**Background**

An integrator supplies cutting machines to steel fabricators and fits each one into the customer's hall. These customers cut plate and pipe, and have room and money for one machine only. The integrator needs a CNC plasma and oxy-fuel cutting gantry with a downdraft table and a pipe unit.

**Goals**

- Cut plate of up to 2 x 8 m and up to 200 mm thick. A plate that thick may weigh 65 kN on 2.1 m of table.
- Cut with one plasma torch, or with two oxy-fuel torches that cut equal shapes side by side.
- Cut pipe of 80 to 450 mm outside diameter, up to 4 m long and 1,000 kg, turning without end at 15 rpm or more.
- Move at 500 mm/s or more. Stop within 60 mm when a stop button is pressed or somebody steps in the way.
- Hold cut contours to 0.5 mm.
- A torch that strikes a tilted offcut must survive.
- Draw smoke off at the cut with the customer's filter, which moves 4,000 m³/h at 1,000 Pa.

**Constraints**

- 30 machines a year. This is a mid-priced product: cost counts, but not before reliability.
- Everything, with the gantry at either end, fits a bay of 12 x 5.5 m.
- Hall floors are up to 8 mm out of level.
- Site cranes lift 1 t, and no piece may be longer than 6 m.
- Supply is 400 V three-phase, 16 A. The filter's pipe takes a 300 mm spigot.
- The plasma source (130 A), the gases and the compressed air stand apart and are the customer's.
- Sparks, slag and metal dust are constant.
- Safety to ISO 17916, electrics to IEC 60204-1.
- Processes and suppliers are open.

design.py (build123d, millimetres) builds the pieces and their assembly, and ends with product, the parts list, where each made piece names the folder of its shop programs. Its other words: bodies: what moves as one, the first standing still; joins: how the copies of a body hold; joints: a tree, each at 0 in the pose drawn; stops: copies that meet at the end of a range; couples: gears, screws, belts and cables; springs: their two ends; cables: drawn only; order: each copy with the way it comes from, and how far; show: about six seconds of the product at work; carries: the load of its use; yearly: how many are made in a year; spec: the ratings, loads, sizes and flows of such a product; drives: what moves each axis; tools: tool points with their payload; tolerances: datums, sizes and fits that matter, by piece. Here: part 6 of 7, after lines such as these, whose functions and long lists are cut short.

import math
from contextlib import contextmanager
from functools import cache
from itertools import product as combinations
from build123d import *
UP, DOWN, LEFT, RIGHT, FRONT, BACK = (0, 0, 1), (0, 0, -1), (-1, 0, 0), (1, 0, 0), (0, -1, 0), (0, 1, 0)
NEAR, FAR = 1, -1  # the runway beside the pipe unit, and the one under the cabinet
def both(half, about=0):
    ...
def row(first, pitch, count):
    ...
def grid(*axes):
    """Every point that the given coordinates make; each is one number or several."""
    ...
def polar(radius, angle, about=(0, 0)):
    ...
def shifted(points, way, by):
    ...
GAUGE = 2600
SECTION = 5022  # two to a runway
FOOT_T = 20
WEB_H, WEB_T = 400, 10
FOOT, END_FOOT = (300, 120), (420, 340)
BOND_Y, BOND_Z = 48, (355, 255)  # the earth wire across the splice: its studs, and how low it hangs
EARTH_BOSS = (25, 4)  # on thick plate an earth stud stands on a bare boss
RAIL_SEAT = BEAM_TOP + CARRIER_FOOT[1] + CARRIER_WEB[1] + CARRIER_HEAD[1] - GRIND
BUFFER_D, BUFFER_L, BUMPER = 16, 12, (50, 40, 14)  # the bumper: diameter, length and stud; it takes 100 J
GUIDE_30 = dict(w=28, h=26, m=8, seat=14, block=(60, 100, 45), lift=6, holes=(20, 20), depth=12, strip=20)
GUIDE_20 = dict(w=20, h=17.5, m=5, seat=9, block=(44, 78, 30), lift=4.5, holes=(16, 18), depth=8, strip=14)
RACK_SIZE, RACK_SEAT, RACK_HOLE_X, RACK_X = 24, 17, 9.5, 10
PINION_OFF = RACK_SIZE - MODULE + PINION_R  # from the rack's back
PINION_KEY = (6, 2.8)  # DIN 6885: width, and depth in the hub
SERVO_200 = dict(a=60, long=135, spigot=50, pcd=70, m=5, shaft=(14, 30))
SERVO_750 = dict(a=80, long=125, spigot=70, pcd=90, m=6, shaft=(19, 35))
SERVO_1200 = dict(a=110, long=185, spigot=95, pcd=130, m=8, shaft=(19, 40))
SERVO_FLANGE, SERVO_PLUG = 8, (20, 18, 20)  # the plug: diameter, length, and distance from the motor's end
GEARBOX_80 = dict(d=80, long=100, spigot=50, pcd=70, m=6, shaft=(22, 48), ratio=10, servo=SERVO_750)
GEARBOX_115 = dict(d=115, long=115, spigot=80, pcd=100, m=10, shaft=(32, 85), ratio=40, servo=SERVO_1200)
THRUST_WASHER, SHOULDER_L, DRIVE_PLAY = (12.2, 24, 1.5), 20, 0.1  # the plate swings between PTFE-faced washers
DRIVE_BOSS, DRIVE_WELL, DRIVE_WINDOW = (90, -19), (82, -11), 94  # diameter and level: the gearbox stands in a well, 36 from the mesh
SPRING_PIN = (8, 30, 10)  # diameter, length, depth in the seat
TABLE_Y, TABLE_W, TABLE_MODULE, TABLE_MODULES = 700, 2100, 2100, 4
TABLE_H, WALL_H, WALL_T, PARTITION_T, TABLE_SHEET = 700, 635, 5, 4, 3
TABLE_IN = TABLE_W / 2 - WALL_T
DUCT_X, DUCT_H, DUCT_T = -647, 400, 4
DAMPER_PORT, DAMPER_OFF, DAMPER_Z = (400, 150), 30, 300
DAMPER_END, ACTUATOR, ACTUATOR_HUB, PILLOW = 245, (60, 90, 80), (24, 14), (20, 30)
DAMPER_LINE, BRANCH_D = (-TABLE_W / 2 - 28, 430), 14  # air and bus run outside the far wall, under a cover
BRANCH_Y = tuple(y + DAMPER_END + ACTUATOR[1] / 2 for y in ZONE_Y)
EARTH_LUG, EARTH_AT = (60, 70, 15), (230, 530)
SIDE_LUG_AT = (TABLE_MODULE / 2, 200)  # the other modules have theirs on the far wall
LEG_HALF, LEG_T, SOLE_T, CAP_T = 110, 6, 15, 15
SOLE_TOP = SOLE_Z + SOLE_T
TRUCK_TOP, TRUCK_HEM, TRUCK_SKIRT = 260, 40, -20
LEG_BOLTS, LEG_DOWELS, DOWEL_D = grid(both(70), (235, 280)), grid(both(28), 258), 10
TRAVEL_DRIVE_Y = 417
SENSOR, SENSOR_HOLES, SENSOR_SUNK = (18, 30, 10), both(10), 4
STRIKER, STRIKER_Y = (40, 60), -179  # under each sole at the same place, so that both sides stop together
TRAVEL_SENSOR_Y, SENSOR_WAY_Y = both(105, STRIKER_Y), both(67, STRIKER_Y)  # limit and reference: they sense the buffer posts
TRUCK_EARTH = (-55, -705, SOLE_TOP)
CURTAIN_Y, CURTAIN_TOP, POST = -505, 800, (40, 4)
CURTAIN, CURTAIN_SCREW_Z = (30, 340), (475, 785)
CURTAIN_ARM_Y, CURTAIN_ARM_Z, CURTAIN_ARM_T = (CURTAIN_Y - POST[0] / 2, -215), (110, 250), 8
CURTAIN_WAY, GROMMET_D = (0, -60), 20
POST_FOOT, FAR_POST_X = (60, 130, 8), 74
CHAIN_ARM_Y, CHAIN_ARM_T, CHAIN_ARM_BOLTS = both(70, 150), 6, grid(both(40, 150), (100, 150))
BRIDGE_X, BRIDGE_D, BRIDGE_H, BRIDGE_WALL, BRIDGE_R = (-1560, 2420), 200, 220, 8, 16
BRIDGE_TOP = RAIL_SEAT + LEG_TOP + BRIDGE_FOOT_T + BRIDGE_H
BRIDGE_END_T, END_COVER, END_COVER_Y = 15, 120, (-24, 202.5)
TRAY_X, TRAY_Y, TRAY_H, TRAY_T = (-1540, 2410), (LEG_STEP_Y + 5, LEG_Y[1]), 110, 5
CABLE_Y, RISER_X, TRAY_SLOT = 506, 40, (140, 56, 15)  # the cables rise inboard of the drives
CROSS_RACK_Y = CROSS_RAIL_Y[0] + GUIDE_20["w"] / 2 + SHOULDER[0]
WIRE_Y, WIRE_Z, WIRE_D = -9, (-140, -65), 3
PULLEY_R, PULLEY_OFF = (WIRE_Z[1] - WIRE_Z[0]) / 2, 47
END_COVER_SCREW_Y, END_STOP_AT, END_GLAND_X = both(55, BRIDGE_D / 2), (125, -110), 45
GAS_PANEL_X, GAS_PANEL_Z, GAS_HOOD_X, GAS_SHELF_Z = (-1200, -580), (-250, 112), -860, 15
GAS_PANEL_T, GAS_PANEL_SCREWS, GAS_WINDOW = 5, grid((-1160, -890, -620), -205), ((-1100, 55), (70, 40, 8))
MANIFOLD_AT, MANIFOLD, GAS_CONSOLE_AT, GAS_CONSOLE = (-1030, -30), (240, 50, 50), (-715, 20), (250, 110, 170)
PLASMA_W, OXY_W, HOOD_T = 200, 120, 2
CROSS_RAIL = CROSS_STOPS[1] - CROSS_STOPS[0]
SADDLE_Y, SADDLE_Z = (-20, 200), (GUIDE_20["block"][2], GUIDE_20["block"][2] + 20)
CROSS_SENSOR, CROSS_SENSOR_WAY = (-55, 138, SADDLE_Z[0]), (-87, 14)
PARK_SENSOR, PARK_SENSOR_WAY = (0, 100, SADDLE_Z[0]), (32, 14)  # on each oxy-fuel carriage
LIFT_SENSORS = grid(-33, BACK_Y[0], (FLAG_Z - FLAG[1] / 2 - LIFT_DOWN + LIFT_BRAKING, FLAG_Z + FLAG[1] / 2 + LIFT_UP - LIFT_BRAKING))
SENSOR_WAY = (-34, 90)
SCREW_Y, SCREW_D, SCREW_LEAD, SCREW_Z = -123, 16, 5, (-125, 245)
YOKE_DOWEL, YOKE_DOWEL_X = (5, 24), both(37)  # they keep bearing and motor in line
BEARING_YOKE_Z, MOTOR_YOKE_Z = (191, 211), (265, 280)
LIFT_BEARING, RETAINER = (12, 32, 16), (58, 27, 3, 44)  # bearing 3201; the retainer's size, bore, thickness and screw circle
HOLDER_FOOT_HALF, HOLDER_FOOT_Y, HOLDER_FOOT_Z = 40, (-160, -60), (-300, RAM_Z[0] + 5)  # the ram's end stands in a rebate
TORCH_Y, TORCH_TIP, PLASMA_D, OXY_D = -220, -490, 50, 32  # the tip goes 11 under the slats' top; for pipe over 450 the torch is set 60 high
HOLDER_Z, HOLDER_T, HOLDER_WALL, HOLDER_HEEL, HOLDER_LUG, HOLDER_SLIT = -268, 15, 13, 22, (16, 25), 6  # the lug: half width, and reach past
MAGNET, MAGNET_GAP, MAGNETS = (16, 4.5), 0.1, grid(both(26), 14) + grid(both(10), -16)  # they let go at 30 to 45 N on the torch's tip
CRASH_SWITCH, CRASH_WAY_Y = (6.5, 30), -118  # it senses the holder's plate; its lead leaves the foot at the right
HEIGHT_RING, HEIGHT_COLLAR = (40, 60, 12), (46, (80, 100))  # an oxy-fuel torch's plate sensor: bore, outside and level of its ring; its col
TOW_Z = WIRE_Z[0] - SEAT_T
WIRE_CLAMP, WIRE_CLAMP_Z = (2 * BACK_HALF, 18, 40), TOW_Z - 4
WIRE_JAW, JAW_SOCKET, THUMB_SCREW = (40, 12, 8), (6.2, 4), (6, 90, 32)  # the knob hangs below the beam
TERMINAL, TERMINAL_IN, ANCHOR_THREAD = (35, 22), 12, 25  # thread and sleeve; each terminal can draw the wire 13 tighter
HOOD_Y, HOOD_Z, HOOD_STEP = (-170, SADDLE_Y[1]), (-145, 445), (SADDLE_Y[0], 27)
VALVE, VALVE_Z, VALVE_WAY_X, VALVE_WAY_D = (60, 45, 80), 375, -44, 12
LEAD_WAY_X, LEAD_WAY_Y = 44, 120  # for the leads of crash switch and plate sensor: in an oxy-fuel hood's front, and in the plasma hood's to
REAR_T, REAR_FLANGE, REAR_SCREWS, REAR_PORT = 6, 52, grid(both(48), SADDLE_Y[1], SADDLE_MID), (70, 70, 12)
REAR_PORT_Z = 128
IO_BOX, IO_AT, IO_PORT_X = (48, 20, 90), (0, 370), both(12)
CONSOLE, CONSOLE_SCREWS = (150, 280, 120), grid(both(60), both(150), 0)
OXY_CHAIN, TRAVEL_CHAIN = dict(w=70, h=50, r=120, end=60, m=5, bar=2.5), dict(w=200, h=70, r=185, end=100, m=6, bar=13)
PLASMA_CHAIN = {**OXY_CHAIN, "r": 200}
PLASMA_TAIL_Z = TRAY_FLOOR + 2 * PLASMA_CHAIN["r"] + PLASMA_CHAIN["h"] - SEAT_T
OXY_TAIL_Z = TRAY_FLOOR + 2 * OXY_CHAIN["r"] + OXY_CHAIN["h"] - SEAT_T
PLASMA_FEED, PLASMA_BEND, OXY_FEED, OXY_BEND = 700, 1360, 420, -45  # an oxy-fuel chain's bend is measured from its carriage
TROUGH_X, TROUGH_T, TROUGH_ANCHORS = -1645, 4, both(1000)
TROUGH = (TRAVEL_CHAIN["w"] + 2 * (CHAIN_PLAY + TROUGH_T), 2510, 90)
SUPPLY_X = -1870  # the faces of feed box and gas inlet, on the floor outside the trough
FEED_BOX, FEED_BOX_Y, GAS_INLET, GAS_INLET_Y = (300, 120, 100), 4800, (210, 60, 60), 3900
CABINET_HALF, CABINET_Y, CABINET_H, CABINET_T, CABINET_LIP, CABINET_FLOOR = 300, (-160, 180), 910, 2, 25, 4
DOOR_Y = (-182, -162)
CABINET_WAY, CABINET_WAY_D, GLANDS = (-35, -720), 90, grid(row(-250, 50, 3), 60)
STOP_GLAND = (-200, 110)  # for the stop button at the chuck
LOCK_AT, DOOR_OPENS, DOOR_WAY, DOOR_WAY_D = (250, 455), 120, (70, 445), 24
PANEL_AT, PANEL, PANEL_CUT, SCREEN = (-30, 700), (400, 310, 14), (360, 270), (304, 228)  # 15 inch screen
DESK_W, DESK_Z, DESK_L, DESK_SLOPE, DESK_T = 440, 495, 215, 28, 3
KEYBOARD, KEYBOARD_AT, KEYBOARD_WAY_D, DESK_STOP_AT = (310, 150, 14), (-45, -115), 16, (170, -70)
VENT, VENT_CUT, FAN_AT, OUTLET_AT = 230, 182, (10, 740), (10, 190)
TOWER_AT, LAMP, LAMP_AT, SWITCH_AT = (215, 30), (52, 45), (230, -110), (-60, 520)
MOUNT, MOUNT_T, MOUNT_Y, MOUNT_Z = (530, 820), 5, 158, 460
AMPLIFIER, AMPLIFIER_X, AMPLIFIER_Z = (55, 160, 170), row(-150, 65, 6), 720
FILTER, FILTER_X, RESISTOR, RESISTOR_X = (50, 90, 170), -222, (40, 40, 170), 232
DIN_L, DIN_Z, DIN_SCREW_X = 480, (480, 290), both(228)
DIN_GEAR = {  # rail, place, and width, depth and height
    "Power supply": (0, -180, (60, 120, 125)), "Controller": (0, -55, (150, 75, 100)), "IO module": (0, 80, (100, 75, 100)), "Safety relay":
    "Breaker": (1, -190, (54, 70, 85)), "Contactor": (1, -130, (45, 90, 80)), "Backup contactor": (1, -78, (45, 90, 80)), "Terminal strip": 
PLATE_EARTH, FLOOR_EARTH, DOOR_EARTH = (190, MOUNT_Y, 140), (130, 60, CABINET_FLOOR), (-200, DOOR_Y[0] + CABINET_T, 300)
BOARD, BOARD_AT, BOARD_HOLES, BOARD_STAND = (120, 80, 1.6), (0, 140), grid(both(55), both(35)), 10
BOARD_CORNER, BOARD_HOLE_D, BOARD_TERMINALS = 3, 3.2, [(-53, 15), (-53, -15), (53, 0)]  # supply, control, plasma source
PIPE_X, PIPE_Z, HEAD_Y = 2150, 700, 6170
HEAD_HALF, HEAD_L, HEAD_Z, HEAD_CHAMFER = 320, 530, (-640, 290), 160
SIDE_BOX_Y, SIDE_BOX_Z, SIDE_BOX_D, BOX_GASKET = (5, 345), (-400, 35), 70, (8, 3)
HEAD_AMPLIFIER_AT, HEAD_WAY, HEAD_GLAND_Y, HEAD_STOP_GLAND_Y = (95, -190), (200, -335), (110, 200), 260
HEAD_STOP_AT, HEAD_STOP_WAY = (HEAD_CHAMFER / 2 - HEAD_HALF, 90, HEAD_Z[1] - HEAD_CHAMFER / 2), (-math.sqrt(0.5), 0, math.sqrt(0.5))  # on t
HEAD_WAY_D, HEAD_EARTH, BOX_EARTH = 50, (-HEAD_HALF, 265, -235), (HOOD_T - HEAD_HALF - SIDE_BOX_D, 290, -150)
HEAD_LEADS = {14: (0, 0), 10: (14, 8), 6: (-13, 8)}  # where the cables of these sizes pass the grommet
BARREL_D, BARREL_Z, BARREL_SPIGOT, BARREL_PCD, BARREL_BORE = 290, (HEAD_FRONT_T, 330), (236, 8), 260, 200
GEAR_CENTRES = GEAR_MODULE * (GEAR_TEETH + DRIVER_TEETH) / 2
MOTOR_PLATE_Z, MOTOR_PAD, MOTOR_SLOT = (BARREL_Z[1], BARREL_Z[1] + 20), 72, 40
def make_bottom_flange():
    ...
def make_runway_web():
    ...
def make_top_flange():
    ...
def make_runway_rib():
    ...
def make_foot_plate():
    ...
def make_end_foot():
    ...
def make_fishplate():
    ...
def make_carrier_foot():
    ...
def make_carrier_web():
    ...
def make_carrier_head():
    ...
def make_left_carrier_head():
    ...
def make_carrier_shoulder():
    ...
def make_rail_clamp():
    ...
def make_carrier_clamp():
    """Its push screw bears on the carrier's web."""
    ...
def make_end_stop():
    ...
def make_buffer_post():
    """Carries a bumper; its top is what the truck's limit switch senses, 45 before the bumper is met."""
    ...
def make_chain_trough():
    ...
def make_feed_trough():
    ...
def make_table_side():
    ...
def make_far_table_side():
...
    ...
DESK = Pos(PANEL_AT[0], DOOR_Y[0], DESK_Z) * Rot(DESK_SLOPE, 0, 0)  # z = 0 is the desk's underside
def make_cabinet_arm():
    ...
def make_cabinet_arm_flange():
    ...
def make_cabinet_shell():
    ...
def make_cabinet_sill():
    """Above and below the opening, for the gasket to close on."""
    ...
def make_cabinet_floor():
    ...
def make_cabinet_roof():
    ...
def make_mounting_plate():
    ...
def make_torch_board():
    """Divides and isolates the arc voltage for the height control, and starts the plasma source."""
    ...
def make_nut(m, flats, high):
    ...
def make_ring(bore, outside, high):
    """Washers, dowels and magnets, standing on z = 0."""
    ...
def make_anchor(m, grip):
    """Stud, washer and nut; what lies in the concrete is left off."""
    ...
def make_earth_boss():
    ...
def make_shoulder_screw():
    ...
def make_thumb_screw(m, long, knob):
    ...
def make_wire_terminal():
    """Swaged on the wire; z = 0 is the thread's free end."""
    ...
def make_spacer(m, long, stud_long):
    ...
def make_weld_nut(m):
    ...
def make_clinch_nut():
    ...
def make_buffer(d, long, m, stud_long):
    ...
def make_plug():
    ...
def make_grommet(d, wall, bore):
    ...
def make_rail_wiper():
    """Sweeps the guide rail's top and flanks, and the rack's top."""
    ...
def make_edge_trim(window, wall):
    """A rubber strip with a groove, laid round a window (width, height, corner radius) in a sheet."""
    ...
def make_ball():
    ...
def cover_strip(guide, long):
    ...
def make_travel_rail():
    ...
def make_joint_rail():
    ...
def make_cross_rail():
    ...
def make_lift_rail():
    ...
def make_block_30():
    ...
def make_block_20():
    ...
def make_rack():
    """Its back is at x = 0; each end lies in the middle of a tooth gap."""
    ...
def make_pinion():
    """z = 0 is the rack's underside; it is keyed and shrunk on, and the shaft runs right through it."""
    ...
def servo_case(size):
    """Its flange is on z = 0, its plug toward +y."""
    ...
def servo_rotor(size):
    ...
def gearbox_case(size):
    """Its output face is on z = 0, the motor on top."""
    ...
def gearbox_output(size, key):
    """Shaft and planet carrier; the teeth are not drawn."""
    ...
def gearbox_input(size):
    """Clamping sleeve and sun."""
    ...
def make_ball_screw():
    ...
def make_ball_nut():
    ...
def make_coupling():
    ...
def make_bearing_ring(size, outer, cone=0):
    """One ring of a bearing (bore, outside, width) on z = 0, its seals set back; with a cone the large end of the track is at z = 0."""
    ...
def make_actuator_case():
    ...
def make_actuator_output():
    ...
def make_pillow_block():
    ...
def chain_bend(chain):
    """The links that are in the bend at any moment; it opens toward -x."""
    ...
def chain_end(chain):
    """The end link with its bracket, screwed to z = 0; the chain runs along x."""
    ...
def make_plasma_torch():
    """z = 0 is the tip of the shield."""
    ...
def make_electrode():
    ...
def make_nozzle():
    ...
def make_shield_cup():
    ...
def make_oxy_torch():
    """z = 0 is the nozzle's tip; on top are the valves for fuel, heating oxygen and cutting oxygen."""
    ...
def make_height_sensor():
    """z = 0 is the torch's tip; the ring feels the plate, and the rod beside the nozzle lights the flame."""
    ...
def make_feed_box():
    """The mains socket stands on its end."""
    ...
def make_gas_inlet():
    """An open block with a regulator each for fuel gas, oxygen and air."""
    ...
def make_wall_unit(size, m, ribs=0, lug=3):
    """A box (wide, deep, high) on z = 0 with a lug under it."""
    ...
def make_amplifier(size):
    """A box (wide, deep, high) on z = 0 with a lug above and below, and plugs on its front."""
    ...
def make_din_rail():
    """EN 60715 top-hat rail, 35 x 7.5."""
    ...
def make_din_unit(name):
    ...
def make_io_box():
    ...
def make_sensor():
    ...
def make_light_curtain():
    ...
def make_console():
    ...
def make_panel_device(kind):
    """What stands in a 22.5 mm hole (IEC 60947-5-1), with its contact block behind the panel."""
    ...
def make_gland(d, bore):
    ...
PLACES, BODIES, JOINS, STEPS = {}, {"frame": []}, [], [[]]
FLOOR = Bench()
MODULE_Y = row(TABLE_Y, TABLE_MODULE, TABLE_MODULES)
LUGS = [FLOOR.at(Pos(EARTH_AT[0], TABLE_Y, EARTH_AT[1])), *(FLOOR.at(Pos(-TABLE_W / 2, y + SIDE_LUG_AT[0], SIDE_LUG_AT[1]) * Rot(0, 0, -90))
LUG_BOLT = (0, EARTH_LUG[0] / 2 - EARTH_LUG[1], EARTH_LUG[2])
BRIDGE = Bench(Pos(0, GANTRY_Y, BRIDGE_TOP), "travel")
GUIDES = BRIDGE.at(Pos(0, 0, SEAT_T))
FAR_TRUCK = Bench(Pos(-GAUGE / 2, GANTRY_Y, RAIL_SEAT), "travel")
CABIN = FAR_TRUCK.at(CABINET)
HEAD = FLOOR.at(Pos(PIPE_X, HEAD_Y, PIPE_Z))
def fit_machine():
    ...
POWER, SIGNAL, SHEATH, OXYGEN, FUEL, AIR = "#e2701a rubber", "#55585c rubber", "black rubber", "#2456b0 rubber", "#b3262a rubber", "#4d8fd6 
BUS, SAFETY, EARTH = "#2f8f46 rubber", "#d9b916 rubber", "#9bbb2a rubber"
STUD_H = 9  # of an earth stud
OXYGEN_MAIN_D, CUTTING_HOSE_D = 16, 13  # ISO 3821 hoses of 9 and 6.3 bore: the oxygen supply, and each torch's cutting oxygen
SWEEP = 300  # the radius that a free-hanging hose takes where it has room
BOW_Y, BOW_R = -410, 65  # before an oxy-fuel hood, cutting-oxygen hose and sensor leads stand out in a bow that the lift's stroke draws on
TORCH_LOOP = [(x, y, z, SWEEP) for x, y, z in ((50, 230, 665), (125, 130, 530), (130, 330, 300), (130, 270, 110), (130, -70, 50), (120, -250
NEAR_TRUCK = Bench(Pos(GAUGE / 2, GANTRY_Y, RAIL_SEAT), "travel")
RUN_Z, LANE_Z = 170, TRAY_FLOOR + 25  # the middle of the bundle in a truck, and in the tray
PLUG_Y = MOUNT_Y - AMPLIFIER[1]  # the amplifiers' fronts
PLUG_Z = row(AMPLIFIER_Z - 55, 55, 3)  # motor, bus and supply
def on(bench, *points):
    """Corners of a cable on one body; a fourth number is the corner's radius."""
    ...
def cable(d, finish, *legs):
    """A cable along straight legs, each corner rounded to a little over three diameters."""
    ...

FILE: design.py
def through_chain(benches, chain, side, inward=0):
    """From the fixed end round the bend to the towed end."""
    (fixed, middle, towed), r, z, half = benches, chain["r"] - inward, chain["h"] / 2 + inward, chain["end"] / 2
    return on(fixed, (half, side, z)) + on(middle, (r, side, -r, r), (r, side, r, r)) + on(towed, (half, -side, z))


def terminal(unit, aside=0, top=True):
    """A terminal on the shoulder of a unit on the rails."""
    level, x, (_, deep, high) = DIN_GEAR[unit]
    return (x + aside, MOUNT_Y - deep + 15, DIN_Z[level] + (high / 2 - 7) * (1 if top else -1))


def board_terminal(index):
    x, z = BOARD_TERMINALS[index]
    return (BOARD_AT[0] + x, MOUNT_Y - BOARD_STAND - BOARD[2] - 1, BOARD_AT[1] + z)


def jumper(d, finish, a, b, y=-30):
    """A wire in the cabinet, from one front to another."""
    cable(d, finish, on(CABIN, a, (a[0], y, a[2]), (b[0], y, b[2]), b))


def from_cabinet(start, slot, end_z=None):
    """From a terminal down through the cabinet's floor into the far truck; the slot is its place in the bundle."""
    across_x, up = slot
    way = (CABINET_WAY[0] + across_x, CABINET_WAY[1] + up)
    level = 90 + up + across_x / 3
    inside = on(CABIN, start, (start[0], -50 + up, start[2]), (start[0], -50 + up, level))
    return inside + on(FAR_TRUCK, (*way, TRUCK_TOP + level), (*way, end_z or RUN_Z + up))


def to_tray(start, slot):
    """On along the far truck, up its leg and into the tray."""
    x, y, z = RISER_X + slot[0], CABLE_Y - slot[1], RUN_Z + slot[1]
    return from_cabinet(start, slot) + on(FAR_TRUCK, (x, -400, z), (x, y, z)) + on(BRIDGE, (x - GAUGE / 2, y, LANE_Z - slot[0]))


def down_near_leg(slot, z):
    x, y = -RISER_X - slot[0], CABLE_Y - slot[1]
    return on(BRIDGE, (GAUGE / 2 + x, y, LANE_Z - slot[0])) + on(NEAR_TRUCK, (x, y, z))


def to_carriage(chains, name, y, z, side, inward):
    """From the tray's cable lane through a cross chain."""
    fixed = chains[name][0]
    if name == "plasma":
        lead = on(BRIDGE, (PLASMA_FEED - 200, y, z)) + on(fixed, (-70, side, OXY_CHAIN["h"] / 2 + inward))
        return lead + through_chain(chains[name], PLASMA_CHAIN, side, inward)
    lead = on(BRIDGE, (OXY_FEED + 110 + side, y, z)) + on(fixed, (-110 - side, side, OXY_CHAIN["h"] / 2 + inward))
    return lead + through_chain(chains[name], OXY_CHAIN, side, inward)


def into_hood(chains, carriage, name, side, inward, x):
    """Out of the towed end, and in by the rear port."""
    out = on(chains[name][2], (-72, -side, OXY_CHAIN["h"] / 2 + inward))
    if name == "plasma":
        return out + on(carriage, (-72, 330, REAR_PORT_Z), (x, 260, REAR_PORT_Z))
    return out + on(chains[name][2], (-72, -side, OXY_TAIL_Z - REAR_PORT_Z)) + on(carriage, (x, 260, REAR_PORT_Z))


def wire_cabinet():
    amplifiers = [[(x, PLUG_Y, z) for z in PLUG_Z] for x in AMPLIFIER_X]
    filter_in, _, filter_out = ((FILTER_X, MOUNT_Y - FILTER[1], z) for z in PLUG_Z)
    breaker = terminal("Breaker")
    cable(8, SHEATH, on(CABIN, (-275, SWITCH_AT[0], SWITCH_AT[1] - 11), (-275, SWITCH_AT[0], breaker[2]), (breaker[0], SWITCH_AT[0], breaker[2]), breaker))
    jumper(8, SHEATH, terminal("Breaker", -15, False), filter_in, -5)
    jumper(6, SHEATH, terminal("Breaker", 15, False), terminal("Power supply", 0, False), 5)
    jumper(8, SHEATH, filter_out, terminal("Contactor", -10), -18)
    jumper(8, SHEATH, terminal("Contactor", -10, False), terminal("Backup contactor", -10), 35)
    jumper(8, SHEATH, terminal("Backup contactor", -10, False), shifted([amplifiers[0][2]], DOWN, 8)[0], -80)
    jumper(6, SHEATH, terminal("Backup contactor", 10, False), terminal("Terminal strip", -85, False), 40)
    jumper(6, BUS, terminal("Controller", -60), shifted([amplifiers[0][1]], DOWN, 8)[0], -90)
    for one, other in zip(amplifiers, amplifiers[1:]):
        for d, finish, plug in ((6, BUS, 1), (8, SHEATH, 2)):
            jumper(d, finish, *shifted([one[plug]], UP, 8), *shifted([other[plug]], DOWN, 8))
        jumper(3, SAFETY, *shifted([one[0]], DOWN, 13), *shifted([other[0]], UP, 13), -15)
    _, bus_out, link_out = shifted(amplifiers[-1], UP, 8)
    jumper(6, BUS, bus_out, terminal("Terminal strip", 75), -100)
    jumper(6, SHEATH, link_out, (RESISTOR_X - 14, MOUNT_Y - RESISTOR[1], PLUG_Z[2]))
    jumper(3, SAFETY, terminal("Safety relay", 12), shifted([amplifiers[-1][0]], DOWN, 13)[0], -20)
    jumper(5, OXYGEN, terminal("Power supply", 20, False), terminal("Terminal strip", -85), 15)
    for i, unit in enumerate(("Controller", "IO module", "Safety relay")):
        jumper(4, OXYGEN, terminal("Terminal strip", -60 + 40 * i), terminal(unit, -6, False), 25)
    jumper(4, BUS, terminal("Controller", 65), terminal("IO module", -40), 60)
    jumper(4, BUS, terminal("IO module", 0, False), terminal("Terminal strip", 45), 55)
    for aside, top, end, y in ((6, False, terminal("Contactor", 12), 10), (12, False, terminal("Backup contactor", 12), 18), (-12, False, board_terminal(0), 0),
                               (-12, True, terminal("Controller", 45), 30), (-18, True, terminal("IO module", 10), 22), (18, True, terminal("Terminal strip", 60), 12)):
        jumper(4, SAFETY, terminal("Safety relay", aside, top), end, y)
    jumper(4, SIGNAL, terminal("IO module", -40, False), board_terminal(1), 60)
    jumper(4, EARTH, terminal("Terminal strip", 90, False), shifted([PLATE_EARTH], FRONT, 6)[0], 80)
    start = terminal("Terminal strip", 70, False)
    cable(4, EARTH, on(CABIN, start, (start[0], FLOOR_EARTH[1], start[2]), *shifted([FLOOR_EARTH], UP, STUD_H)))
    cable(4, EARTH, from_cabinet(terminal("Terminal strip", 80, False), (TRUCK_EARTH[0] - CABINET_WAY[0], TRUCK_EARTH[1] - CABINET_WAY[1]), SOLE_TOP + STUD_H))
    fan, corner = terminal("Terminal strip", 90), (CABINET_HALF - 40, FAN_AT[0] + 60, FAN_AT[1] - VENT_CUT / 2 + 1)
    cable(4, SIGNAL, on(CABIN, fan, (fan[0], corner[1], fan[2]), (corner[0], corner[1], fan[2]), corner))
    for aside, (x, y), front in ((25, TOWER_AT, -50), (40, LAMP_AT, -70)):
        start = terminal("IO module", aside)
        cable(4, SIGNAL, on(CABIN, start, (start[0], front, start[2]), (215, front, 620), (215, front, 840), (x, y, 840), (x, y, CABINET_H - 45)))
    door = CABIN.at(body="door")
    desk, (way_x, way_z), back = door.at(DESK), DOOR_WAY, DOOR_Y[0] + 50

    def over_hinge(start, z):
        return on(CABIN, start, (start[0], -70, start[2]), (-200, -70, z), (-255, -70, z)) + on(door, (-255, -145, z))

    cable(8, SIGNAL, over_hinge(terminal("Controller", -60, False), 400), on(door, (PANEL_AT[0], back - 15, 400), (PANEL_AT[0], back - 15, PANEL_AT[1] - PANEL_CUT[1] / 2 + 1)))
    cable(4, EARTH, over_hinge(terminal("Terminal strip", 50, False), DOOR_EARTH[2]), on(door, (DOOR_EARTH[0], -145, DOOR_EARTH[2]), *shifted([DOOR_EARTH], BACK, STUD_H)))
    cable(5, SIGNAL, over_hinge(terminal("Safety relay"), 370), on(door, (way_x + 4, -145, 370), (way_x + 4, -145, way_z), (way_x + 4, -205, way_z)),
          on(desk, (*DESK_STOP_AT, -75), (*DESK_STOP_AT, DESK_T - 45)))
    cable(5, SIGNAL, on(desk, (*KEYBOARD_AT, DESK_T), (*KEYBOARD_AT, -35)),
          on(door, (way_x - 4, -215, way_z), (way_x - 4, back - 20, way_z), (way_x - 4, back - 20, PANEL_AT[1] - PANEL_CUT[1] / 2 + 1)))


def wire_gantry(chains, carriages):
    slots = iter(grid(row(-18, 12, 4), row(-12, 12, 3)))
    motors = iter((x, PLUG_Y, PLUG_Z[0]) for x in AMPLIFIER_X)
    plug_out, plug_up = SERVO_750["a"] / 2 + SERVO_PLUG[1], DRIVE_WELL[1] + GEARBOX_80["long"] + SERVO_750["long"] - SERVO_PLUG[2]
    plug = (plug_out - RACK_X - PINION_OFF, TRAVEL_DRIVE_Y, SOLE_TOP + plug_up)
    cable(10, POWER, from_cabinet(next(motors), (30, 0)), on(FAR_TRUCK, (80, -400, RUN_Z), (80, plug[1], RUN_Z), (80, *plug[1:]), plug))
    slot = next(slots)
    cable(10, POWER, to_tray(next(motors), slot), down_near_leg(slot, 400), on(NEAR_TRUCK, (-70, plug[1], 360), (-70, *plug[1:]), (-plug[0], *plug[1:])))

    def fed(start, name, side, inward, x):
        slot = next(slots)
        return to_tray(start, slot) + to_carriage(chains, name, CABLE_Y - slot[1], LANE_Z - slot[0], side, inward) + into_hood(chains, carriages[name], name, side, inward, x)

    plug = (-plug_out, CROSS_RACK_Y + PINION_OFF, SADDLE_Z[1] + plug_up)
    cable(10, POWER, fed(next(motors), "plasma", -8, 8, -20), on(carriages["plasma"], (-20, 166, REAR_PORT_Z), (-91, 166, 190), (-91, *plug[1:]), plug))
    plug = (0, SCREW_Y + SERVO_200["a"] / 2 + SERVO_PLUG[1], MOTOR_YOKE_Z[1] + SERVO_200["long"] - SERVO_PLUG[2])
    ports, port_y, (left, right) = row(IO_AT[1] - 24, 16, 4), SADDLE_Y[1] - IO_BOX[1], IO_PORT_X
    for i, (name, carriage) in enumerate(carriages.items()):
        cable(10, POWER, fed(next(motors), name, 8, 8, 22), on(carriage, (22, 164, REAR_PORT_Z), (22, 164, plug[2]), (0, 20, plug[2]), plug))
        cable(6, BUS, fed(terminal("Controller", 20 * i + 10, False), name, 20, 8, 0), on(carriage, (0, 158, REAR_PORT_Z), (left, 158, ports[0]), (left, port_y, ports[0])))
        for (x, y, z), way, port in zip(LIFT_SENSORS, (1, -1), ports[1:]):
            end, (way_x, way_z) = z + way * SENSOR[1] / 2, (SENSOR_WAY[0] - 2 * way, SENSOR_WAY[1] - 3 * way)
            round_screw = [(x, y - 5, end + 20), (x - 10, y - 5, end + 70), (x - 10, y - 5, SADDLE_Z[1])] if way > 0 else []
            cable(4, SIGNAL, on(carriage, (x, y - 5, end), *round_screw, (way_x, y - 5, way_z), (way_x, 25 + 3 * way, way_z), (way_x, 25 + 3 * way, port), (left, 130, port), (left, port_y, port)))
        if name == "plasma":
            (x, y, z), way_x = shifted([CROSS_SENSOR], DOWN, SENSOR[2] / 2)[0], CROSS_SENSOR_WAY[0]
            cable(4, SIGNAL, on(carriage, (x - SENSOR[1] / 2, y, z), (way_x, y, z), (way_x, y, 75), (-65, 188, 110), (-65, 188, 330), (-50, 140, ports[3]), (left, 140, ports[3]), (left, port_y, ports[3])))
        else:
            valve_y = HOOD_Y[0] - VALVE[1] / 2
            cable(4, SIGNAL, on(carriage, (left, port_y, ports[3]), (left, 150, ports[3]), (VALVE_WAY_X, 60, VALVE_Z), (VALVE_WAY_X, valve_y, VALVE_Z), (-VALVE[0] / 2, valve_y, VALVE_Z)))
            (x, y, z), way_x = shifted([PARK_SENSOR], DOWN, SENSOR[2] / 2)[0], PARK_SENSOR_WAY[0]
            cable(4, SIGNAL, on(carriage, (x + SENSOR[1] / 2, y, z), (way_x, y, z), (way_x, y, 250), (right, 130, ports[2]), (right, port_y, ports[2])))
        ram, clear_x = carriage.at(body=name + " lift"), HOLDER_FOOT_HALF + 14
        to_switch = [(clear_x, TORCH_Y + 20, HOLDER_Z), (clear_x, CRASH_WAY_Y, HOLDER_Z), (0, CRASH_WAY_Y, HOLDER_Z, 3), (0, HOLDER_FOOT_Y[0] + CRASH_SWITCH[1], HOLDER_Z)]
        to_ring = [(clear_x, TORCH_Y, HOLDER_Z - 40), (HEIGHT_RING[1] / 2 - 3, TORCH_Y, TORCH_TIP + HEIGHT_COLLAR[1][1] + 25), (HEIGHT_RING[1] / 2 - 3, TORCH_Y, TORCH_TIP + HEIGHT_COLLAR[1][1])]
        if name == "plasma":  # it is tied to the torch's lead, and shares its slack
            way = [(right, port_y, ports[0]), (right, 145, ports[0]), (LEAD_WAY_X, LEAD_WAY_Y, ports[2]), (LEAD_WAY_X, LEAD_WAY_Y, 600, SWEEP), (147, LEAD_WAY_Y, 600, SWEEP)]
            cable(3, SIGNAL, on(carriage, *way, *((x + 22, *rest) for x, *rest in TORCH_LOOP[1:])), on(ram, (clear_x, to_switch[0][1], HOLDER_Z + 150, SWEEP), *to_switch))
        else:
            for port, up, ending in zip(ports, (-2, 2), (to_switch, to_ring)):
                y, z = BOW_Y - 2 * up, VALVE_Z + up
                cable(3, SIGNAL, on(carriage, (right, port_y, port), (right, 145, port), (LEAD_WAY_X, 60, z), (LEAD_WAY_X, y, z, BOW_R)),
                      on(ram, (clear_x, y, 50 - 2 * up, BOW_R), (clear_x, ending[0][1], HOLDER_Z + 250 - 2 * up, BOW_R), *ending))
    slot, gland = next(slots), BRIDGE_X[1] + END_GLAND_X
    cable(6, SAFETY, to_tray(terminal("Safety relay", -6), slot),
          on(BRIDGE, (gland, CABLE_Y - slot[1], LANE_Z - slot[0]), (gland, 280, END_STOP_AT[1]), (gland, *END_STOP_AT), (BRIDGE_X[1] + END_COVER - 45, *END_STOP_AT)))
    under, slot = sum(CURTAIN_SCREW_Z) / 2 - CURTAIN[1] / 2, next(slots)
    near = to_tray(terminal("Safety relay", 6), slot) + down_near_leg(slot, RUN_Z) + on(NEAR_TRUCK, (-30, 100, RUN_Z))
    far = from_cabinet(terminal("Safety relay", 0, False), (-30, 0))
    for truck, x, way in ((NEAR_TRUCK, LEG_HALF + CURTAIN_ARM_T - CURTAIN[0] / 2, near), (FAR_TRUCK, FAR_POST_X + (POST[0] + CURTAIN[0]) / 2, far)):
        cable(6, SAFETY, way, on(truck, (*CURTAIN_WAY, RUN_Z), (*CURTAIN_WAY, TRUCK_TOP + 25), (x, CURTAIN_Y + 130, TRUCK_TOP + 25), (x, CURTAIN_Y, TRUCK_TOP + 90), (x, CURTAIN_Y, under)))
    slot, fork = next(slots), (0, STRIKER_Y, 130)  # on each truck one cable forks to both switches
    near = to_tray(terminal("IO module", 32, False), slot) + down_near_leg(slot, fork[2]) + on(NEAR_TRUCK, (-40, 100, fork[2]), fork)
    far = from_cabinet(terminal("IO module", 8, False), (0, -24), fork[2]) + on(FAR_TRUCK, fork)
    for side, truck, way in ((NEAR, NEAR_TRUCK, near), (FAR, FAR_TRUCK, far)):
        cable(5, SIGNAL, way)
        for (x, y, z), hole in zip(shifted(travel_sensors(side), DOWN, SENSOR[2] / 2), SENSOR_WAY_Y):
            cable(4, SIGNAL, on(truck, fork, (x, hole, fork[2]), (x, hole, z), (x, y + math.copysign(SENSOR[1] / 2, hole - y), z)))
    slot, (window_x, window_z), face = next(slots), GAS_WINDOW[0], TRAY_Y[1] + GAS_PANEL_T
    x, y = MANIFOLD_AT[0] - MANIFOLD[0] / 3, face + MANIFOLD[1] / 2
    cable(5, SIGNAL, to_tray(terminal("IO module", -20, False), slot),
          on(BRIDGE, (x, CABLE_Y - slot[1], LANE_Z - slot[0]), (x, 530, window_z + 8), (x, y, window_z + 8), (x, y, MANIFOLD_AT[1] + MANIFOLD[2] / 2 + 50)))
    cable(5, SIGNAL, on(BRIDGE, (MANIFOLD_AT[0] + MANIFOLD[0] / 2, y, MANIFOLD_AT[1]), (GAS_CONSOLE_AT[0] - GAS_CONSOLE[0] / 2, y, MANIFOLD_AT[1])))
    reach, (low, high) = BRIDGE_END_T + PULLEY_OFF + PULLEY_R, WIRE_Z
    near, far = BRIDGE_X[1] + reach, BRIDGE_X[0] - reach
    swage = WIRE_CLAMP[0] / 2 - TERMINAL_IN + sum(TERMINAL)
    cable(WIRE_D, "stainless steel", on(carriages["plasma"], (swage, WIRE_Y, TOW_Z)),  # tows an oxy-fuel carriage whose jaw is shut
          on(BRIDGE, *((x, WIRE_Y, z, PULLEY_R) for x, z in ((near, low), (near, high), (far, high), (far, low)))), on(carriages["plasma"], (-swage, WIRE_Y, TOW_Z)))


def lay_hoses(chains, carriages):
    """From the gas panel to the torches."""
    face, torch_top = TRAY_Y[1] + GAS_PANEL_T, TORCH_TIP + 455
    for i, name in enumerate(("oxy 1", "oxy 2")):
        carriage, towed, ram = carriages[name], chains[name][2], carriages[name].at(body=name + " lift")
        for k, finish in enumerate((FUEL, OXYGEN, OXYGEN)):
            side, x, y, z, lane = 16 * (k - 1), MANIFOLD_AT[0] - MANIFOLD[0] / 2, face + 12 + 13 * k, MANIFOLD_AT[1] - 10 + 20 * i, 530 + (CUTTING_HOSE_D + 1) * i
            turn, level, over = GAS_PANEL_X[0] - 15 - 13 * k, LANE_Z + 14 * (k - 1), 13 * (k - 1)
            way = on(BRIDGE, (x, y, z), (turn, y, z), (turn, lane, z - 60), (turn, lane, level)) + to_carriage(chains, name, lane, level, side, -7)
            way += on(towed, (-84, -side, OXY_CHAIN["h"] / 2 - 7), (-84, -side, OXY_TAIL_Z - 170, 90))
            way += on(carriage, (over, 245, 430, SWEEP), (over, 55, 635, 90), (over, -110, 650, SWEEP))
            d = CUTTING_HOSE_D if k == 1 else 10
            if k == 1:  # the cutting oxygen passes the valve
                valve_y = HOOD_Y[0] - VALVE[1] / 2
                cable(d, finish, way, on(carriage, (15, valve_y, 590, SWEEP), (15, valve_y, VALVE_Z + VALVE[2] / 2 + 14)))
                outlet = VALVE_Z - VALVE[2] / 2
                way = on(carriage, (0, valve_y, outlet), (0, valve_y, outlet - BOW_R, BOW_R), (0, BOW_Y, outlet - BOW_R - 15, BOW_R))
                way += on(ram, (0, BOW_Y, torch_top + BOW_R + 15, BOW_R), (0, TORCH_Y, torch_top + BOW_R, BOW_R))
            else:
                way += on(carriage, (over, -370, 540, SWEEP), (2 * over, -480, 230, SWEEP)) + on(ram, (24 * (k - 1), TORCH_Y, torch_top + 110, SWEEP))
            cable(d, finish, way, on(ram, (24 * (k - 1), TORCH_Y, torch_top)))
    carriage, towed = carriages["plasma"], chains["plasma"][2]
    deck, ram = carriage.at(TAIL_DECK), carriage.at(body="plasma lift")

    def to_console(side, inward, turn, y):
        """It turns back under the tail, and rises behind the next carriage's hoses."""
        under = OXY_CHAIN["h"] / 2 + inward
        foot = (-145, (TAIL_DECK * Pos(0, y, 50)).position.Y, PLASMA_TAIL_Z - under)
        return on(towed, (turn, -side, under)) + on(carriage, foot) + on(deck, (-145, y, 50), (-CONSOLE[0] / 2, y, 50))

    x, y = GAS_CONSOLE_AT[0] + GAS_CONSOLE[0] / 2, face + 40
    cable(10, AIR, on(BRIDGE, (x, y, -30), (x + 60, y, -30), (x + 90, 552, -120), (x + 180, 552, LANE_Z + 35)), to_carriage(chains, "plasma", 552, LANE_Z + 35, 16, -7), to_console(16, -7, -45, 70))
    out = [(20, -CONSOLE[1] / 2, 55), (20, -290, 55, SWEEP)]
    cable(26, SHEATH, on(deck, *out), on(carriage, *TORCH_LOOP), on(ram, (0, TORCH_Y, TORCH_TIP + 410, SWEEP), (0, TORCH_Y, TORCH_TIP + 305)))  # the torch lead
    beside, cup = polar(PLASMA_D / 2 + HOLDER_WALL + 6, -40, (0, TORCH_Y)), polar(22, -40, (0, TORCH_Y))
    cable(3, SIGNAL, on(deck, *((x + 18, *rest) for x, *rest in out)), on(carriage, *((x + 18, *rest) for x, *rest in TORCH_LOOP)),  # finds the plate when the shield touches it
          on(ram, (*beside, TORCH_TIP + 400, SWEEP), (*beside, TORCH_TIP + 55), (*cup, TORCH_TIP + 55)))
    return to_carriage(chains, "plasma", 535, LANE_Z + 45, -16, -5) + to_console(-16, -5, -65, 0)

def lay_supply(chains, plasma_lead):
    """From feed box and gas inlet through the travel chain, and along the floor."""
    towed, middle, over = chains["travel"][2], TRAVEL_CHAIN["h"] / 2, TROUGH[2] + 50

    def over_wall(y):
        return on(FLOOR, (SUPPLY_X, y, middle), (SUPPLY_X + 45, y, middle), (SUPPLY_X + 75, y, over))

    def along_runway(side, y=None):
        x, y = TROUGH_X - side, y or FEED_BOX_Y + 65 + side
        return over_wall(y) + on(FLOOR, (x, y, over), (x, y + 200, TROUGH_T + middle)) + through_chain(chains["travel"], TRAVEL_CHAIN, side)

    strip, board = terminal("Terminal strip", -40, False), board_terminal(2)
    insides = (((-215, -60, 250), (-205, *SWITCH_AT), (45 - CABINET_HALF, *SWITCH_AT)), *(((end[0], 60, end[2]), end) for end in (strip, board)))
    for gland, d, side, inside in zip(GLANDS, (14, 14, 10), (75, 55, 35), insides):  # mains; pipe unit and dampers; plasma source
        cable(d, SHEATH, along_runway(side), on(towed, (-450, -side, middle)), on(CABIN, (*gland, -300, 120), (*gland, 70), *inside))

    relay = terminal("Safety relay", 18, False)
    cable(6, SAFETY, along_runway(15), on(towed, (-450, -15, middle)), on(CABIN, (*STOP_GLAND, -300, 120), (*STOP_GLAND, 40), (relay[0], -10, 40), (relay[0], -10, relay[2]), relay))

    def behind_leg(side, y, z, start=None):
        x = TROUGH_X + GAUGE / 2 - side
        return along_runway(side, start) + on(towed, (-140, -side, middle)) + on(FAR_TRUCK, (x, sum(CHAIN_ARM_Y) / 2 - 140, 60), (x, y, 60), (x, y, z))

    face, level = TRAY_Y[1] + GAS_PANEL_T, BRIDGE_TOP - RAIL_SEAT
    inlets = ((FUEL, MANIFOLD_AT, MANIFOLD, -30), (OXYGEN, MANIFOLD_AT, MANIFOLD, 30), (AIR, GAS_CONSOLE_AT, GAS_CONSOLE, 0))
    for i, (finish, (x, z), size, aside) in enumerate(inlets):
        low, d = -150 - 15 * i, OXYGEN_MAIN_D if finish == OXYGEN else 10
        cable(d, finish, behind_leg(-15 * i - 45, face + 30, level + low, GAS_INLET_Y + 70 * (1 - i)), on(BRIDGE, (x + aside, face + 30, low), (x + aside, face + 30, z - size[2] / 2)))
    cable(18, SHEATH, behind_leg(-15, face + 60, level - 110), on(BRIDGE, (-1420, 535, -110), (-1300, 535, LANE_Z + 45)), plasma_lead)

    def to_table(d, y):
        """Over the trough and under the far runway."""
        return over_wall(y) + on(FLOOR, (-1510, y, over), (-1450, y, d / 2))

    exits, lanes = row(FEED_BOX_Y - 135, 25, 6), row(-TABLE_W / 2 - 12, -16, 2)
    rear, box_x = TABLE_Y + TABLE_MODULES * TABLE_MODULE, -HEAD_HALF - SIDE_BOX_D / 2
    amplifier_y, amplifier_z = HEAD_AMPLIFIER_AT
    brush, button = (0, MOTOR_PLATE_Z[1] + 16, BARREL_PCD / 2 + 20), [shifted([HEAD_STOP_AT], HEAD_STOP_WAY, -by)[0] for by in (90, 45)]
    way = {d: (HEAD_WAY[0] + y, HEAD_WAY[1] + z) for d, (y, z) in HEAD_LEADS.items()}
    feeds = ((14, SHEATH, lanes[0], 7, HEAD_GLAND_Y[0], [(box_x, HEAD_GLAND_Y[0], amplifier_z - AMPLIFIER[2] / 2)]),  # the rotator's supply and bus
             (14, SHEATH, lanes[1], 7, HEAD_GLAND_Y[1], [(box_x, *way[14]), (-230, *way[14]), (-230, brush[1], 60), (-150, brush[1], 215), (0, brush[1], 215), brush]),  # its return current
             (6, SAFETY, sum(lanes) / 2, 14, HEAD_STOP_GLAND_Y, [(box_x, HEAD_STOP_GLAND_Y, -300), (box_x - 15, way[6][0], -300), (box_x - 15, *way[6]), (-260, *way[6]), (-260, way[6][0], 40), *button]))
    for i, (y, (d, finish, x, z, gland, inside)) in enumerate(zip(exits[3:], feeds)):
        back, lane = rear + 200 + 20 * i, PIPE_X + box_x - 20 + 20 * i
        cable(d, finish, to_table(d, y), on(FLOOR, (x, y, z), (x, back, z), (lane, back, d / 2), (lane, HEAD_Y + gland, d / 2)), on(HEAD, (box_x, gland, SIDE_BOX_Z[0] - 120), *inside))
    edge, plug = amplifier_y + AMPLIFIER[1] / 2, (-SERVO_1200["a"] / 2 - SERVO_PLUG[1], MOTOR_PLATE_Z[0] - GEARBOX_115["long"] - SERVO_1200["long"] + SERVO_PLUG[2], -GEAR_CENTRES)
    cable(10, POWER, on(HEAD, (box_x, edge, -230), (box_x, way[10][0], -230), (box_x, *way[10]), (-170, *way[10]), (-170, *plug[1:]), plug))
    for (x, y, z), out, start in ((HEAD_EARTH, -EARTH_BOSS[1] - STUD_H, -200), (BOX_EARTH, STUD_H, -130)):
        cable(4, EARTH, on(HEAD, (box_x, edge, start), (box_x, y, start), (box_x, y, z), (x + out, y, z)))
    line_x, line_z = DAMPER_LINE
    branches = [start + y for start in MODULE_Y for y in BRANCH_Y]
    cable(12, AIR, on(FLOOR, (line_x, branches[0], line_z), (line_x, branches[-1], line_z)))
    for d, finish, y in ((10, AIR, GAS_INLET_Y - 95), (6, BUS, exits[0])):
        cable(d, finish, to_table(d, y), on(FLOOR, (line_x - 65, y, d / 2), (line_x - 65, y, 250), (line_x, y, 330), (line_x, y, line_z - 6)))
    for y in branches:
        x, z = DUCT_X + DAMPER_OFF, DUCT_H + 8
        cable(6, AIR, on(FLOOR, (line_x + 6, y, line_z), (-TABLE_IN + 40, y, line_z), (-TABLE_IN + 120, y, z), (x, y, z), (x, y, DAMPER_Z + ACTUATOR[2] / 2)))

    def at_lug(lug, side, out=9):
        return on(lug, (side * out, LUG_BOLT[1], LUG_BOLT[2] + 7))

    cable(14, SHEATH, to_table(14, exits[2]), on(FLOOR, (lanes[0], exits[2], 7), (lanes[0], TABLE_Y - 30, 7), (EARTH_AT[0] - 90, TABLE_Y - 30, 7)), at_lug(LUGS[0], -1, 90), at_lug(LUGS[0], -1))
    cable(14, SHEATH, to_table(14, exits[1]), on(FLOOR, (lanes[1], exits[1], 7), (lanes[1], MODULE_Y[1] + SIDE_LUG_AT[0] - 150, 7)), at_lug(LUGS[1], 1, 150), at_lug(LUGS[1], 1))
    for one, other in zip(LUGS[1:], LUGS[2:]):
        cable(14, SHEATH, at_lug(one, -1), at_lug(other, 1))
    for side in (NEAR, FAR):
        x, (high, low) = side * (GAUGE / 2 + WEB_T / 2 + EARTH_BOSS[1] + STUD_H), BOND_Z
        ends = both(BOND_Y, SECTION)
        cable(8, EARTH, on(FLOOR, (x, ends[0], high), (x, ends[0], low, BOND_Y), (x, ends[1], low, BOND_Y), (x, ends[1], high)))
        if side == FAR:  # 16 mm2 from the feed box's earth terminal; the near runway's goes round the table's rear end
            y, end = exits[-1] + 50, ends[0]
            lead = over_wall(y) + on(FLOOR, (x - 100, y, over))
        else:
            y, end, start, back = SECTION + END_FOOT[1] / 2 + 60, ends[1], exits[-1] + 25, rear + 260
            lead = to_table(8, start) + on(FLOOR, (lanes[1] - 60, start, 4), (lanes[1] - 3, start, 18), (lanes[1] - 3, back, 18), (-lanes[0], back, 4), (-lanes[0], y, 4), (x + 100, y, 4))
        cable(8, EARTH, lead, on(FLOOR, (x, y, high), (x, end, high)))


def lay_cables(chains, carriages):
    wire_cabinet()
    wire_gantry(chains, carriages)
    lay_supply(chains, lay_hoses(chains, carriages))
    for name, benches in chains.items():
        chain = {"travel": TRAVEL_CHAIN, "plasma": PLASMA_CHAIN}.get(name, OXY_CHAIN)
        for side in row(-69, 46, 4) if name == "travel" else both(13):
            cable(42 if name == "travel" else 32, SHEATH, through_chain(benches, chain, side, 3 if name == "travel" else 0))


def copies(shape, piece):
    return [place * shape for place in PLACES[piece]]


lay_cables(*fit_machine())

if __name__ == "__main__":
    assembly = Compound(children=[
        *copies(make_end_foot(), "End foot"),  # End foot
        *copies(make_anchor(16, FOOT_T), "Anchor M16"),  # Anchor M16
        *copies(make_foot_plate(), "Foot plate"),  # Foot plate
        *copies(make_bottom_flange(), "Bottom flange"),  # Bottom flange
        *copies(make_runway_web(), "Runway web"),  # Runway web
        *copies(make_top_flange(), "Top flange"),  # Top flange
        *copies(make_runway_rib(), "Runway rib"),  # Runway rib
        *copies(make_fishplate(), "Fishplate"),  # Fishplate
        *copies(make_earth_boss(), "Earth boss"),  # Earth boss
        *copies(make_nut(16, 24, 14.8), "Nut M16"),  # Nut M16
        *copies(make_carrier_foot(), "Carrier foot"),  # Carrier foot
        *copies(make_carrier_web(), "Carrier web"),  # Carrier web
        *copies(make_carrier_head(), "Carrier head"),  # Carrier head
        *copies(make_left_carrier_head(), "Left carrier head"),  # Left carrier head
        *copies(make_carrier_shoulder(), "Carrier shoulder"),  # Carrier shoulder
        *copies(make_carrier_clamp(), "Carrier clamp"),  # Carrier clamp
        *copies(make_rail_clamp(), "Rail clamp"),  # Rail clamp
        *copies(make_travel_rail(), "Travel rail"),  # Travel rail
        *copies(make_joint_rail(), "Joint rail"),  # Joint rail
        *copies(cover_strip(GUIDE_30, 2 * SECTION), "Travel rail strip"),  # Travel rail strip
        *copies(make_rack(), "Rack"),  # Rack
        *copies(make_buffer_post(), "Buffer post"),  # Buffer post
        *copies(make_buffer(*BUMPER[:2], 10, BUMPER[2]), "Bumper"),  # Bumper
        *copies(make_table_side(), "Table side"),  # Table side
        *copies(make_far_table_side(), "Far table side"),  # Far table side
        *copies(make_line_cover(), "Line cover"),  # Line cover
        *copies(make_grommet(BRANCH_D, WALL_T, 6.5), "Table grommet"),  # Table grommet
        *copies(make_table_end(), "Table end"),  # Table end
        *copies(make_zone_floor(), "Zone floor"),  # Zone floor
        *copies(make_duct_wall(), "Duct wall"),  # Duct wall
        *copies(make_slag_shield(), "Slag shield"),  # Slag shield
        *copies(make_table_partition(), "Table partition"),  # Table partition
        *copies(make_bearer_post(), "Bearer post"),  # Bearer post
        *copies(make_earth_lug(), "Earth lug"),  # Earth lug
        *copies(make_damper_flap(), "Damper flap"),  # Damper flap
        *copies(make_damper_shaft(), "Damper shaft"),  # Damper shaft
        *copies(make_pillow_block(), "Pillow block"),  # Pillow block
        *copies(make_actuator_case(), "Damper actuator"),  # Damper actuator
        *copies(make_actuator_output(), "Actuator output"),  # Actuator output
        *copies(make_bin_tub(), "Bin tub"),  # Bin tub
        *copies(make_bin_end(), "Bin end"),  # Bin end
        *copies(make_slat_bearer(), "Slat bearer"),  # Slat bearer
        *copies(make_slat(), "Slat"),  # Slat
        *copies(make_table_strap(), "Table strap"),  # Table strap
        *copies(make_duct_lid(), "Duct lid"),  # Duct lid
        *copies(make_duct_flange(), "Duct flange"),  # Duct flange
        *copies(make_duct_collar(), "Duct collar"),  # Duct collar
        *copies(make_chain_trough(), "Chain trough"),  # Chain trough
        *copies(make_anchor(6, TROUGH_T), "Anchor M6"),  # Anchor M6
        *copies(make_feed_trough(), "Feed trough"),  # Feed trough
        *copies(make_feed_box(), "Feed box"),  # Feed box
        *copies(make_gas_inlet(), "Gas inlet"),  # Gas inlet
        *copies(make_anchor(6, TROUGH_T + 3), "Long anchor M6"),  # Long anchor M6
        *copies(make_block_30(), "Travel block"),  # Travel block
        *copies(make_end_stop(), "End stop"),  # End stop
        *copies(make_buffer(BUFFER_D, BUFFER_L, 5, 8), "Buffer"),  # Buffer
        *copies(make_buffer(BUFFER_D, BUFFER_L, 5, 8), "Park magnet"),  # Park magnet
        *copies(make_buffer(BUFFER_D, BUFFER_L, 5, 8), "Magnet keeper"),  # Magnet keeper
        *copies(make_near_sole(), "Near sole"),  # Near sole
        *copies(make_striker(), "Striker"),  # Striker
        *copies(make_near_inner_wall(), "Near inner wall"),  # Near inner wall
        *copies(make_near_outer_wall(), "Near outer wall"),  # Near outer wall
        *copies(make_weld_nut(10), "Weld nut M10"),  # Weld nut M10
        *copies(make_truck_nose(), "Truck nose"),  # Truck nose
        *copies(make_leg_back(), "Leg back"),  # Leg back
        *copies(make_near_deck(), "Near deck"),  # Near deck
        *copies(make_leg_cap(), "Leg cap"),  # Leg cap
        *copies(make_leg_bar(), "Leg bar"),  # Leg bar
        *copies(make_plug(), "Access plug"),  # Access plug
        *copies(make_grommet(GROMMET_D, LEG_T, 10), "Grommet"),  # Grommet
        *copies(make_drive_plate(), "Drive plate"),  # Drive plate
        *copies(gearbox_case(GEARBOX_80), "Axis gearbox"),  # Axis gearbox
        *copies(gearbox_output(GEARBOX_80, PINION_KEY), "Axis gearbox output"),  # Axis gearbox output
        *copies(gearbox_input(GEARBOX_80), "Axis gearbox input"),  # Axis gearbox input
        *copies(servo_case(SERVO_750), "Axis servo"),  # Axis servo
        *copies(servo_rotor(SERVO_750), "Axis servo rotor"),  # Axis servo rotor
        *copies(make_pinion(), "Pinion"),  # Pinion
        *copies(make_shoulder_screw(), "Shoulder screw"),  # Shoulder screw
        *copies(make_ring(*THRUST_WASHER), "Thrust washer"),  # Thrust washer
        *copies(make_spring_seat(), "Spring seat"),  # Spring seat
        *copies(make_ring(0, *SPRING_PIN[:2]), "Spring pin"),  # Spring pin
        *copies(make_drive_spring(), "Drive spring"),  # Drive spring
        *copies(make_spring_cup(), "Spring cup"),  # Spring cup
        *copies(make_leg_hatch(), "Leg hatch"),  # Leg hatch
        *copies(make_truck_cover(), "Truck cover"),  # Truck cover
        *copies(make_rail_wiper(), "Rail wiper"),  # Rail wiper
        *copies(make_curtain_arm(), "Curtain arm"),  # Curtain arm
        *copies(make_near_curtain_post(), "Near curtain post"),  # Near curtain post
        *copies(make_light_curtain(), "Light curtain"),  # Light curtain
        *copies(make_far_sole(), "Far sole"),  # Far sole
        *copies(make_anchor(6, 0), "Earth stud"),  # Earth stud
        *copies(make_far_inner_wall(), "Far inner wall"),  # Far inner wall
        *copies(make_far_outer_wall(), "Far outer wall"),  # Far outer wall
        *copies(make_far_deck(), "Far deck"),  # Far deck
        *copies(make_weld_nut(8), "Weld nut M8"),  # Weld nut M8
        *copies(make_leg_gusset(), "Leg gusset"),  # Leg gusset
        *copies(make_sensor(), "Limit switch"),  # Limit switch
        *copies(make_post_foot(), "Post foot"),  # Post foot
        *copies(make_far_curtain_post(), "Far curtain post"),  # Far curtain post
        *copies(make_chain_arm(), "Chain arm"),  # Chain arm
        *copies(make_cabinet_arm(), "Cabinet arm"),  # Cabinet arm
        *copies(make_cabinet_arm_flange(), "Cabinet arm flange"),  # Cabinet arm flange
        *copies(make_bridge_beam(), "Bridge beam"),  # Bridge beam
        *copies(make_bridge_end(), "Bridge end"),  # Bridge end
        *copies(make_bridge_foot(), "Bridge foot"),  # Bridge foot
        *copies(make_bridge_tie(), "Bridge tie"),  # Bridge tie
        *copies(make_cross_dog(), "Cross dog"),  # Cross dog
        *copies(make_park_dog(), "Park dog"),  # Park dog
        *copies(make_front_rail_seat(), "Front rail seat"),  # Front rail seat
        *copies(make_rear_rail_seat(), "Rear rail seat"),  # Rear rail seat
        *copies(make_bridge_shoulder(), "Bridge shoulder"),  # Bridge shoulder
        *copies(make_chain_tray(), "Chain tray"),  # Chain tray
        *copies(make_oxy_chain_guide(), "Oxy chain guide"),  # Oxy chain guide
        *copies(make_plasma_chain_guide(), "Plasma chain guide"),  # Plasma chain guide
        *copies(make_edge_trim(TRAY_SLOT, TRAY_T), "Tray trim"),  # Tray trim
        *copies(make_ring(0, DOWEL_D, 30), "Leg dowel"),  # Leg dowel
        *copies(make_cross_rail(), "Cross rail"),  # Cross rail
        *copies(cover_strip(GUIDE_20, CROSS_RAIL), "Cross rail strip"),  # Cross rail strip
        *copies(make_plasma_saddle(), "Plasma saddle"),  # Plasma saddle
        *copies(make_block_20(), "Cross block"),  # Cross block
        *copies(make_back_plate(), "Back plate"),  # Back plate
        *copies(make_carriage_brace(), "Carriage brace"),  # Carriage brace
        *copies(make_wire_anchor(), "Wire anchor"),  # Wire anchor
        *copies(make_wire_terminal(), "Wire terminal"),  # Wire terminal
        *copies(make_nut(6, 10, 3.2), "Locknut M6"),  # Locknut M6
        *copies(make_lift_rail(), "Lift rail"),  # Lift rail
        *copies(make_block_20(), "Lift block"),  # Lift block
        *copies(make_ram(), "Ram"),  # Ram
        *copies(make_lift_flag(), "Lift flag"),  # Lift flag
        *copies(make_bearing_yoke(), "Bearing yoke"),  # Bearing yoke
        *copies(make_ring(0, *YOKE_DOWEL), "Yoke dowel"),  # Yoke dowel
        *copies(make_bearing_ring(LIFT_BEARING, True), "Screw bearing outer"),  # Screw bearing outer
        *copies(make_bearing_ring(LIFT_BEARING, False), "Screw bearing inner"),  # Screw bearing inner
        *copies(make_bearing_retainer(), "Bearing retainer"),  # Bearing retainer
        *copies(make_ball_screw(), "Ball screw"),  # Ball screw
        *copies(make_ball_nut(), "Ball nut"),  # Ball nut
        *copies(make_nut_bracket(), "Nut bracket"),  # Nut bracket
        *copies(make_nut(12, 18, 6), "Screw locknut"),  # Screw locknut
        *copies(make_coupling(), "Coupling"),  # Coupling
        *copies(make_motor_yoke(), "Motor yoke"),  # Motor yoke
        *copies(servo_case(SERVO_200), "Lift servo"),  # Lift servo
        *copies(servo_rotor(SERVO_200), "Lift servo rotor"),  # Lift servo rotor
        *copies(make_holder_foot(), "Holder foot"),  # Holder foot
        *copies(make_ball(), "Ball"),  # Ball
        *copies(make_ring(0, *MAGNET), "Magnet"),  # Magnet
        *copies(make_ring(0, *CRASH_SWITCH), "Crash switch"),  # Crash switch
        *copies(make_holder_plate(), "Holder plate"),  # Holder plate
        *copies(make_ram_shroud(), "Ram shroud"),  # Ram shroud
        *copies(make_oxy_saddle(), "Oxy saddle"),  # Oxy saddle
        *copies(make_wire_clamp(), "Wire clamp"),  # Wire clamp
        *copies(make_wire_jaw(), "Wire jaw"),  # Wire jaw
        *copies(make_thumb_screw(*THUMB_SCREW), "Thumb screw"),  # Thumb screw
        *copies(make_oxy_rear_wall(), "Oxy rear wall"),  # Oxy rear wall
        *copies(make_oxy_tail(), "Oxy tail"),  # Oxy tail
        *copies(make_edge_trim(REAR_PORT, REAR_T), "Port trim"),  # Port trim
        *copies(make_io_box(), "IO box"),  # IO box
        *copies(make_oxy_hood(), "Oxy hood"),  # Oxy hood
        *copies(make_clinch_nut(), "Clinch nut"),  # Clinch nut
        *copies(make_hood_side(), "Hood side"),  # Hood side
        *copies(make_grommet(VALVE_WAY_D, HOOD_T, 8), "Hood grommet"),  # Hood grommet
        *copies(make_wall_unit(VALVE, 4, 2), "Gas valve"),  # Gas valve
        *copies(make_hose_arch(), "Hose arch"),  # Hose arch
        *copies(make_oxy_holder(), "Oxy holder"),  # Oxy holder
        *copies(make_oxy_torch(), "Oxy torch"),  # Oxy torch
        *copies(make_height_sensor(), "Height sensor"),  # Height sensor
        *copies(make_pulley_block(), "Pulley block"),  # Pulley block
        *copies(make_ring(10.5, 20, 2), "Washer M10"),  # Washer M10
        *copies(make_wire_pulley(), "Wire pulley"),  # Wire pulley
        *copies(make_bearing_ring((10, 26, 8), False), "Pulley bearing inner"),  # Pulley bearing inner
        *copies(make_bearing_ring((10, 26, 8), True), "Pulley bearing outer"),  # Pulley bearing outer
        *copies(make_far_end_cover(), "Far end cover"),  # Far end cover
        *copies(make_near_end_cover(), "Near end cover"),  # Near end cover
        *copies(make_panel_device("stop"), "Stop button"),  # Stop button
        *copies(make_nut(22, 27, 5), "Panel nut"),  # Panel nut
        *copies(make_gland(12, 6.5), "Small gland"),  # Small gland
        *copies(make_nut(12, 17, 5), "Small gland nut"),  # Small gland nut
        *copies(make_gas_panel(), "Gas panel"),  # Gas panel
        *copies(make_edge_trim(GAS_WINDOW[1], GAS_PANEL_T), "Window trim"),  # Window trim
        *copies(make_wall_unit(MANIFOLD, 5, 3), "Gas manifold"),  # Gas manifold
        *copies(make_wall_unit(GAS_CONSOLE, 5), "Gas console"),  # Gas console
        *copies(make_plasma_rear_wall(), "Plasma rear wall"),  # Plasma rear wall
        *copies(make_tail_floor(), "Tail floor"),  # Tail floor
        *copies(make_tail_web(), "Tail web"),  # Tail web
        *copies(make_tail_deck(), "Tail deck"),  # Tail deck
        *copies(make_console(), "Ignition console"),  # Ignition console
        *copies(make_plasma_hood(), "Plasma hood"),  # Plasma hood
        *copies(make_hood_duct(), "Hood duct"),  # Hood duct
        *copies(make_plasma_holder(), "Plasma holder"),  # Plasma holder
        *copies(make_plasma_torch(), "Plasma torch"),  # Plasma torch
        *copies(make_electrode(), "Electrode"),  # Electrode
        *copies(make_nozzle(), "Nozzle"),  # Nozzle
        *copies(make_shield_cup(), "Shield cup"),  # Shield cup
        *copies(chain_end(OXY_CHAIN), "Cross chain end"),  # Cross chain end
        *copies(chain_bend(PLASMA_CHAIN), "Plasma chain"),  # Plasma chain
        *copies(chain_bend(OXY_CHAIN), "Oxy chain"),  # Oxy chain
        *copies(chain_end(TRAVEL_CHAIN), "Travel chain end"),  # Travel chain end
        *copies(chain_bend(TRAVEL_CHAIN), "Travel chain"),  # Travel chain
        *copies(make_cabinet_floor(), "Cabinet floor"),  # Cabinet floor
        *copies(make_cabinet_shell(), "Cabinet shell"),  # Cabinet shell
        *copies(make_cabinet_roof(), "Cabinet roof"),  # Cabinet roof
        *copies(make_cabinet_sill(), "Cabinet sill"),  # Cabinet sill
        *copies(make_grommet(CABINET_WAY_D, CABINET_FLOOR + LEG_T, 84), "Floor grommet"),  # Floor grommet
        *copies(make_gland(25, 15), "Gland"),  # Gland
        *copies(make_nut(25, 30, 5), "Gland nut"),  # Gland nut
        *copies(make_mounting_plate(), "Mounting plate"),  # Mounting plate
        *copies(make_spacer(6, 15, 0), "Plate spacer"),  # Plate spacer
        *copies(make_amplifier(AMPLIFIER), "Servo amplifier"),  # Servo amplifier
        *copies(make_amplifier(FILTER), "Mains filter"),  # Mains filter
        *copies(make_amplifier(RESISTOR), "Braking resistor"),  # Braking resistor
        *copies(make_din_rail(), "DIN rail"),  # DIN rail
        *copies(make_din_unit("Power supply"), "Power supply"),  # Power supply
        *copies(make_din_unit("Controller"), "Controller"),  # Controller
        *copies(make_din_unit("IO module"), "IO module"),  # IO module
        *copies(make_din_unit("Safety relay"), "Safety relay"),  # Safety relay
        *copies(make_din_unit("Breaker"), "Breaker"),  # Breaker
        *copies(make_din_unit("Contactor"), "Contactor"),  # Contactor
        *copies(make_din_unit("Backup contactor"), "Backup contactor"),  # Backup contactor
        *copies(make_din_unit("Terminal strip"), "Terminal strip"),  # Terminal strip
        *copies(make_ring(5.3, 10, 1), "Toothed washer"),  # Toothed washer
        *copies(make_spacer(3, BOARD_STAND, 5), "Board spacer"),  # Board spacer
        *copies(make_torch_board(), "Torch board"),  # Torch board
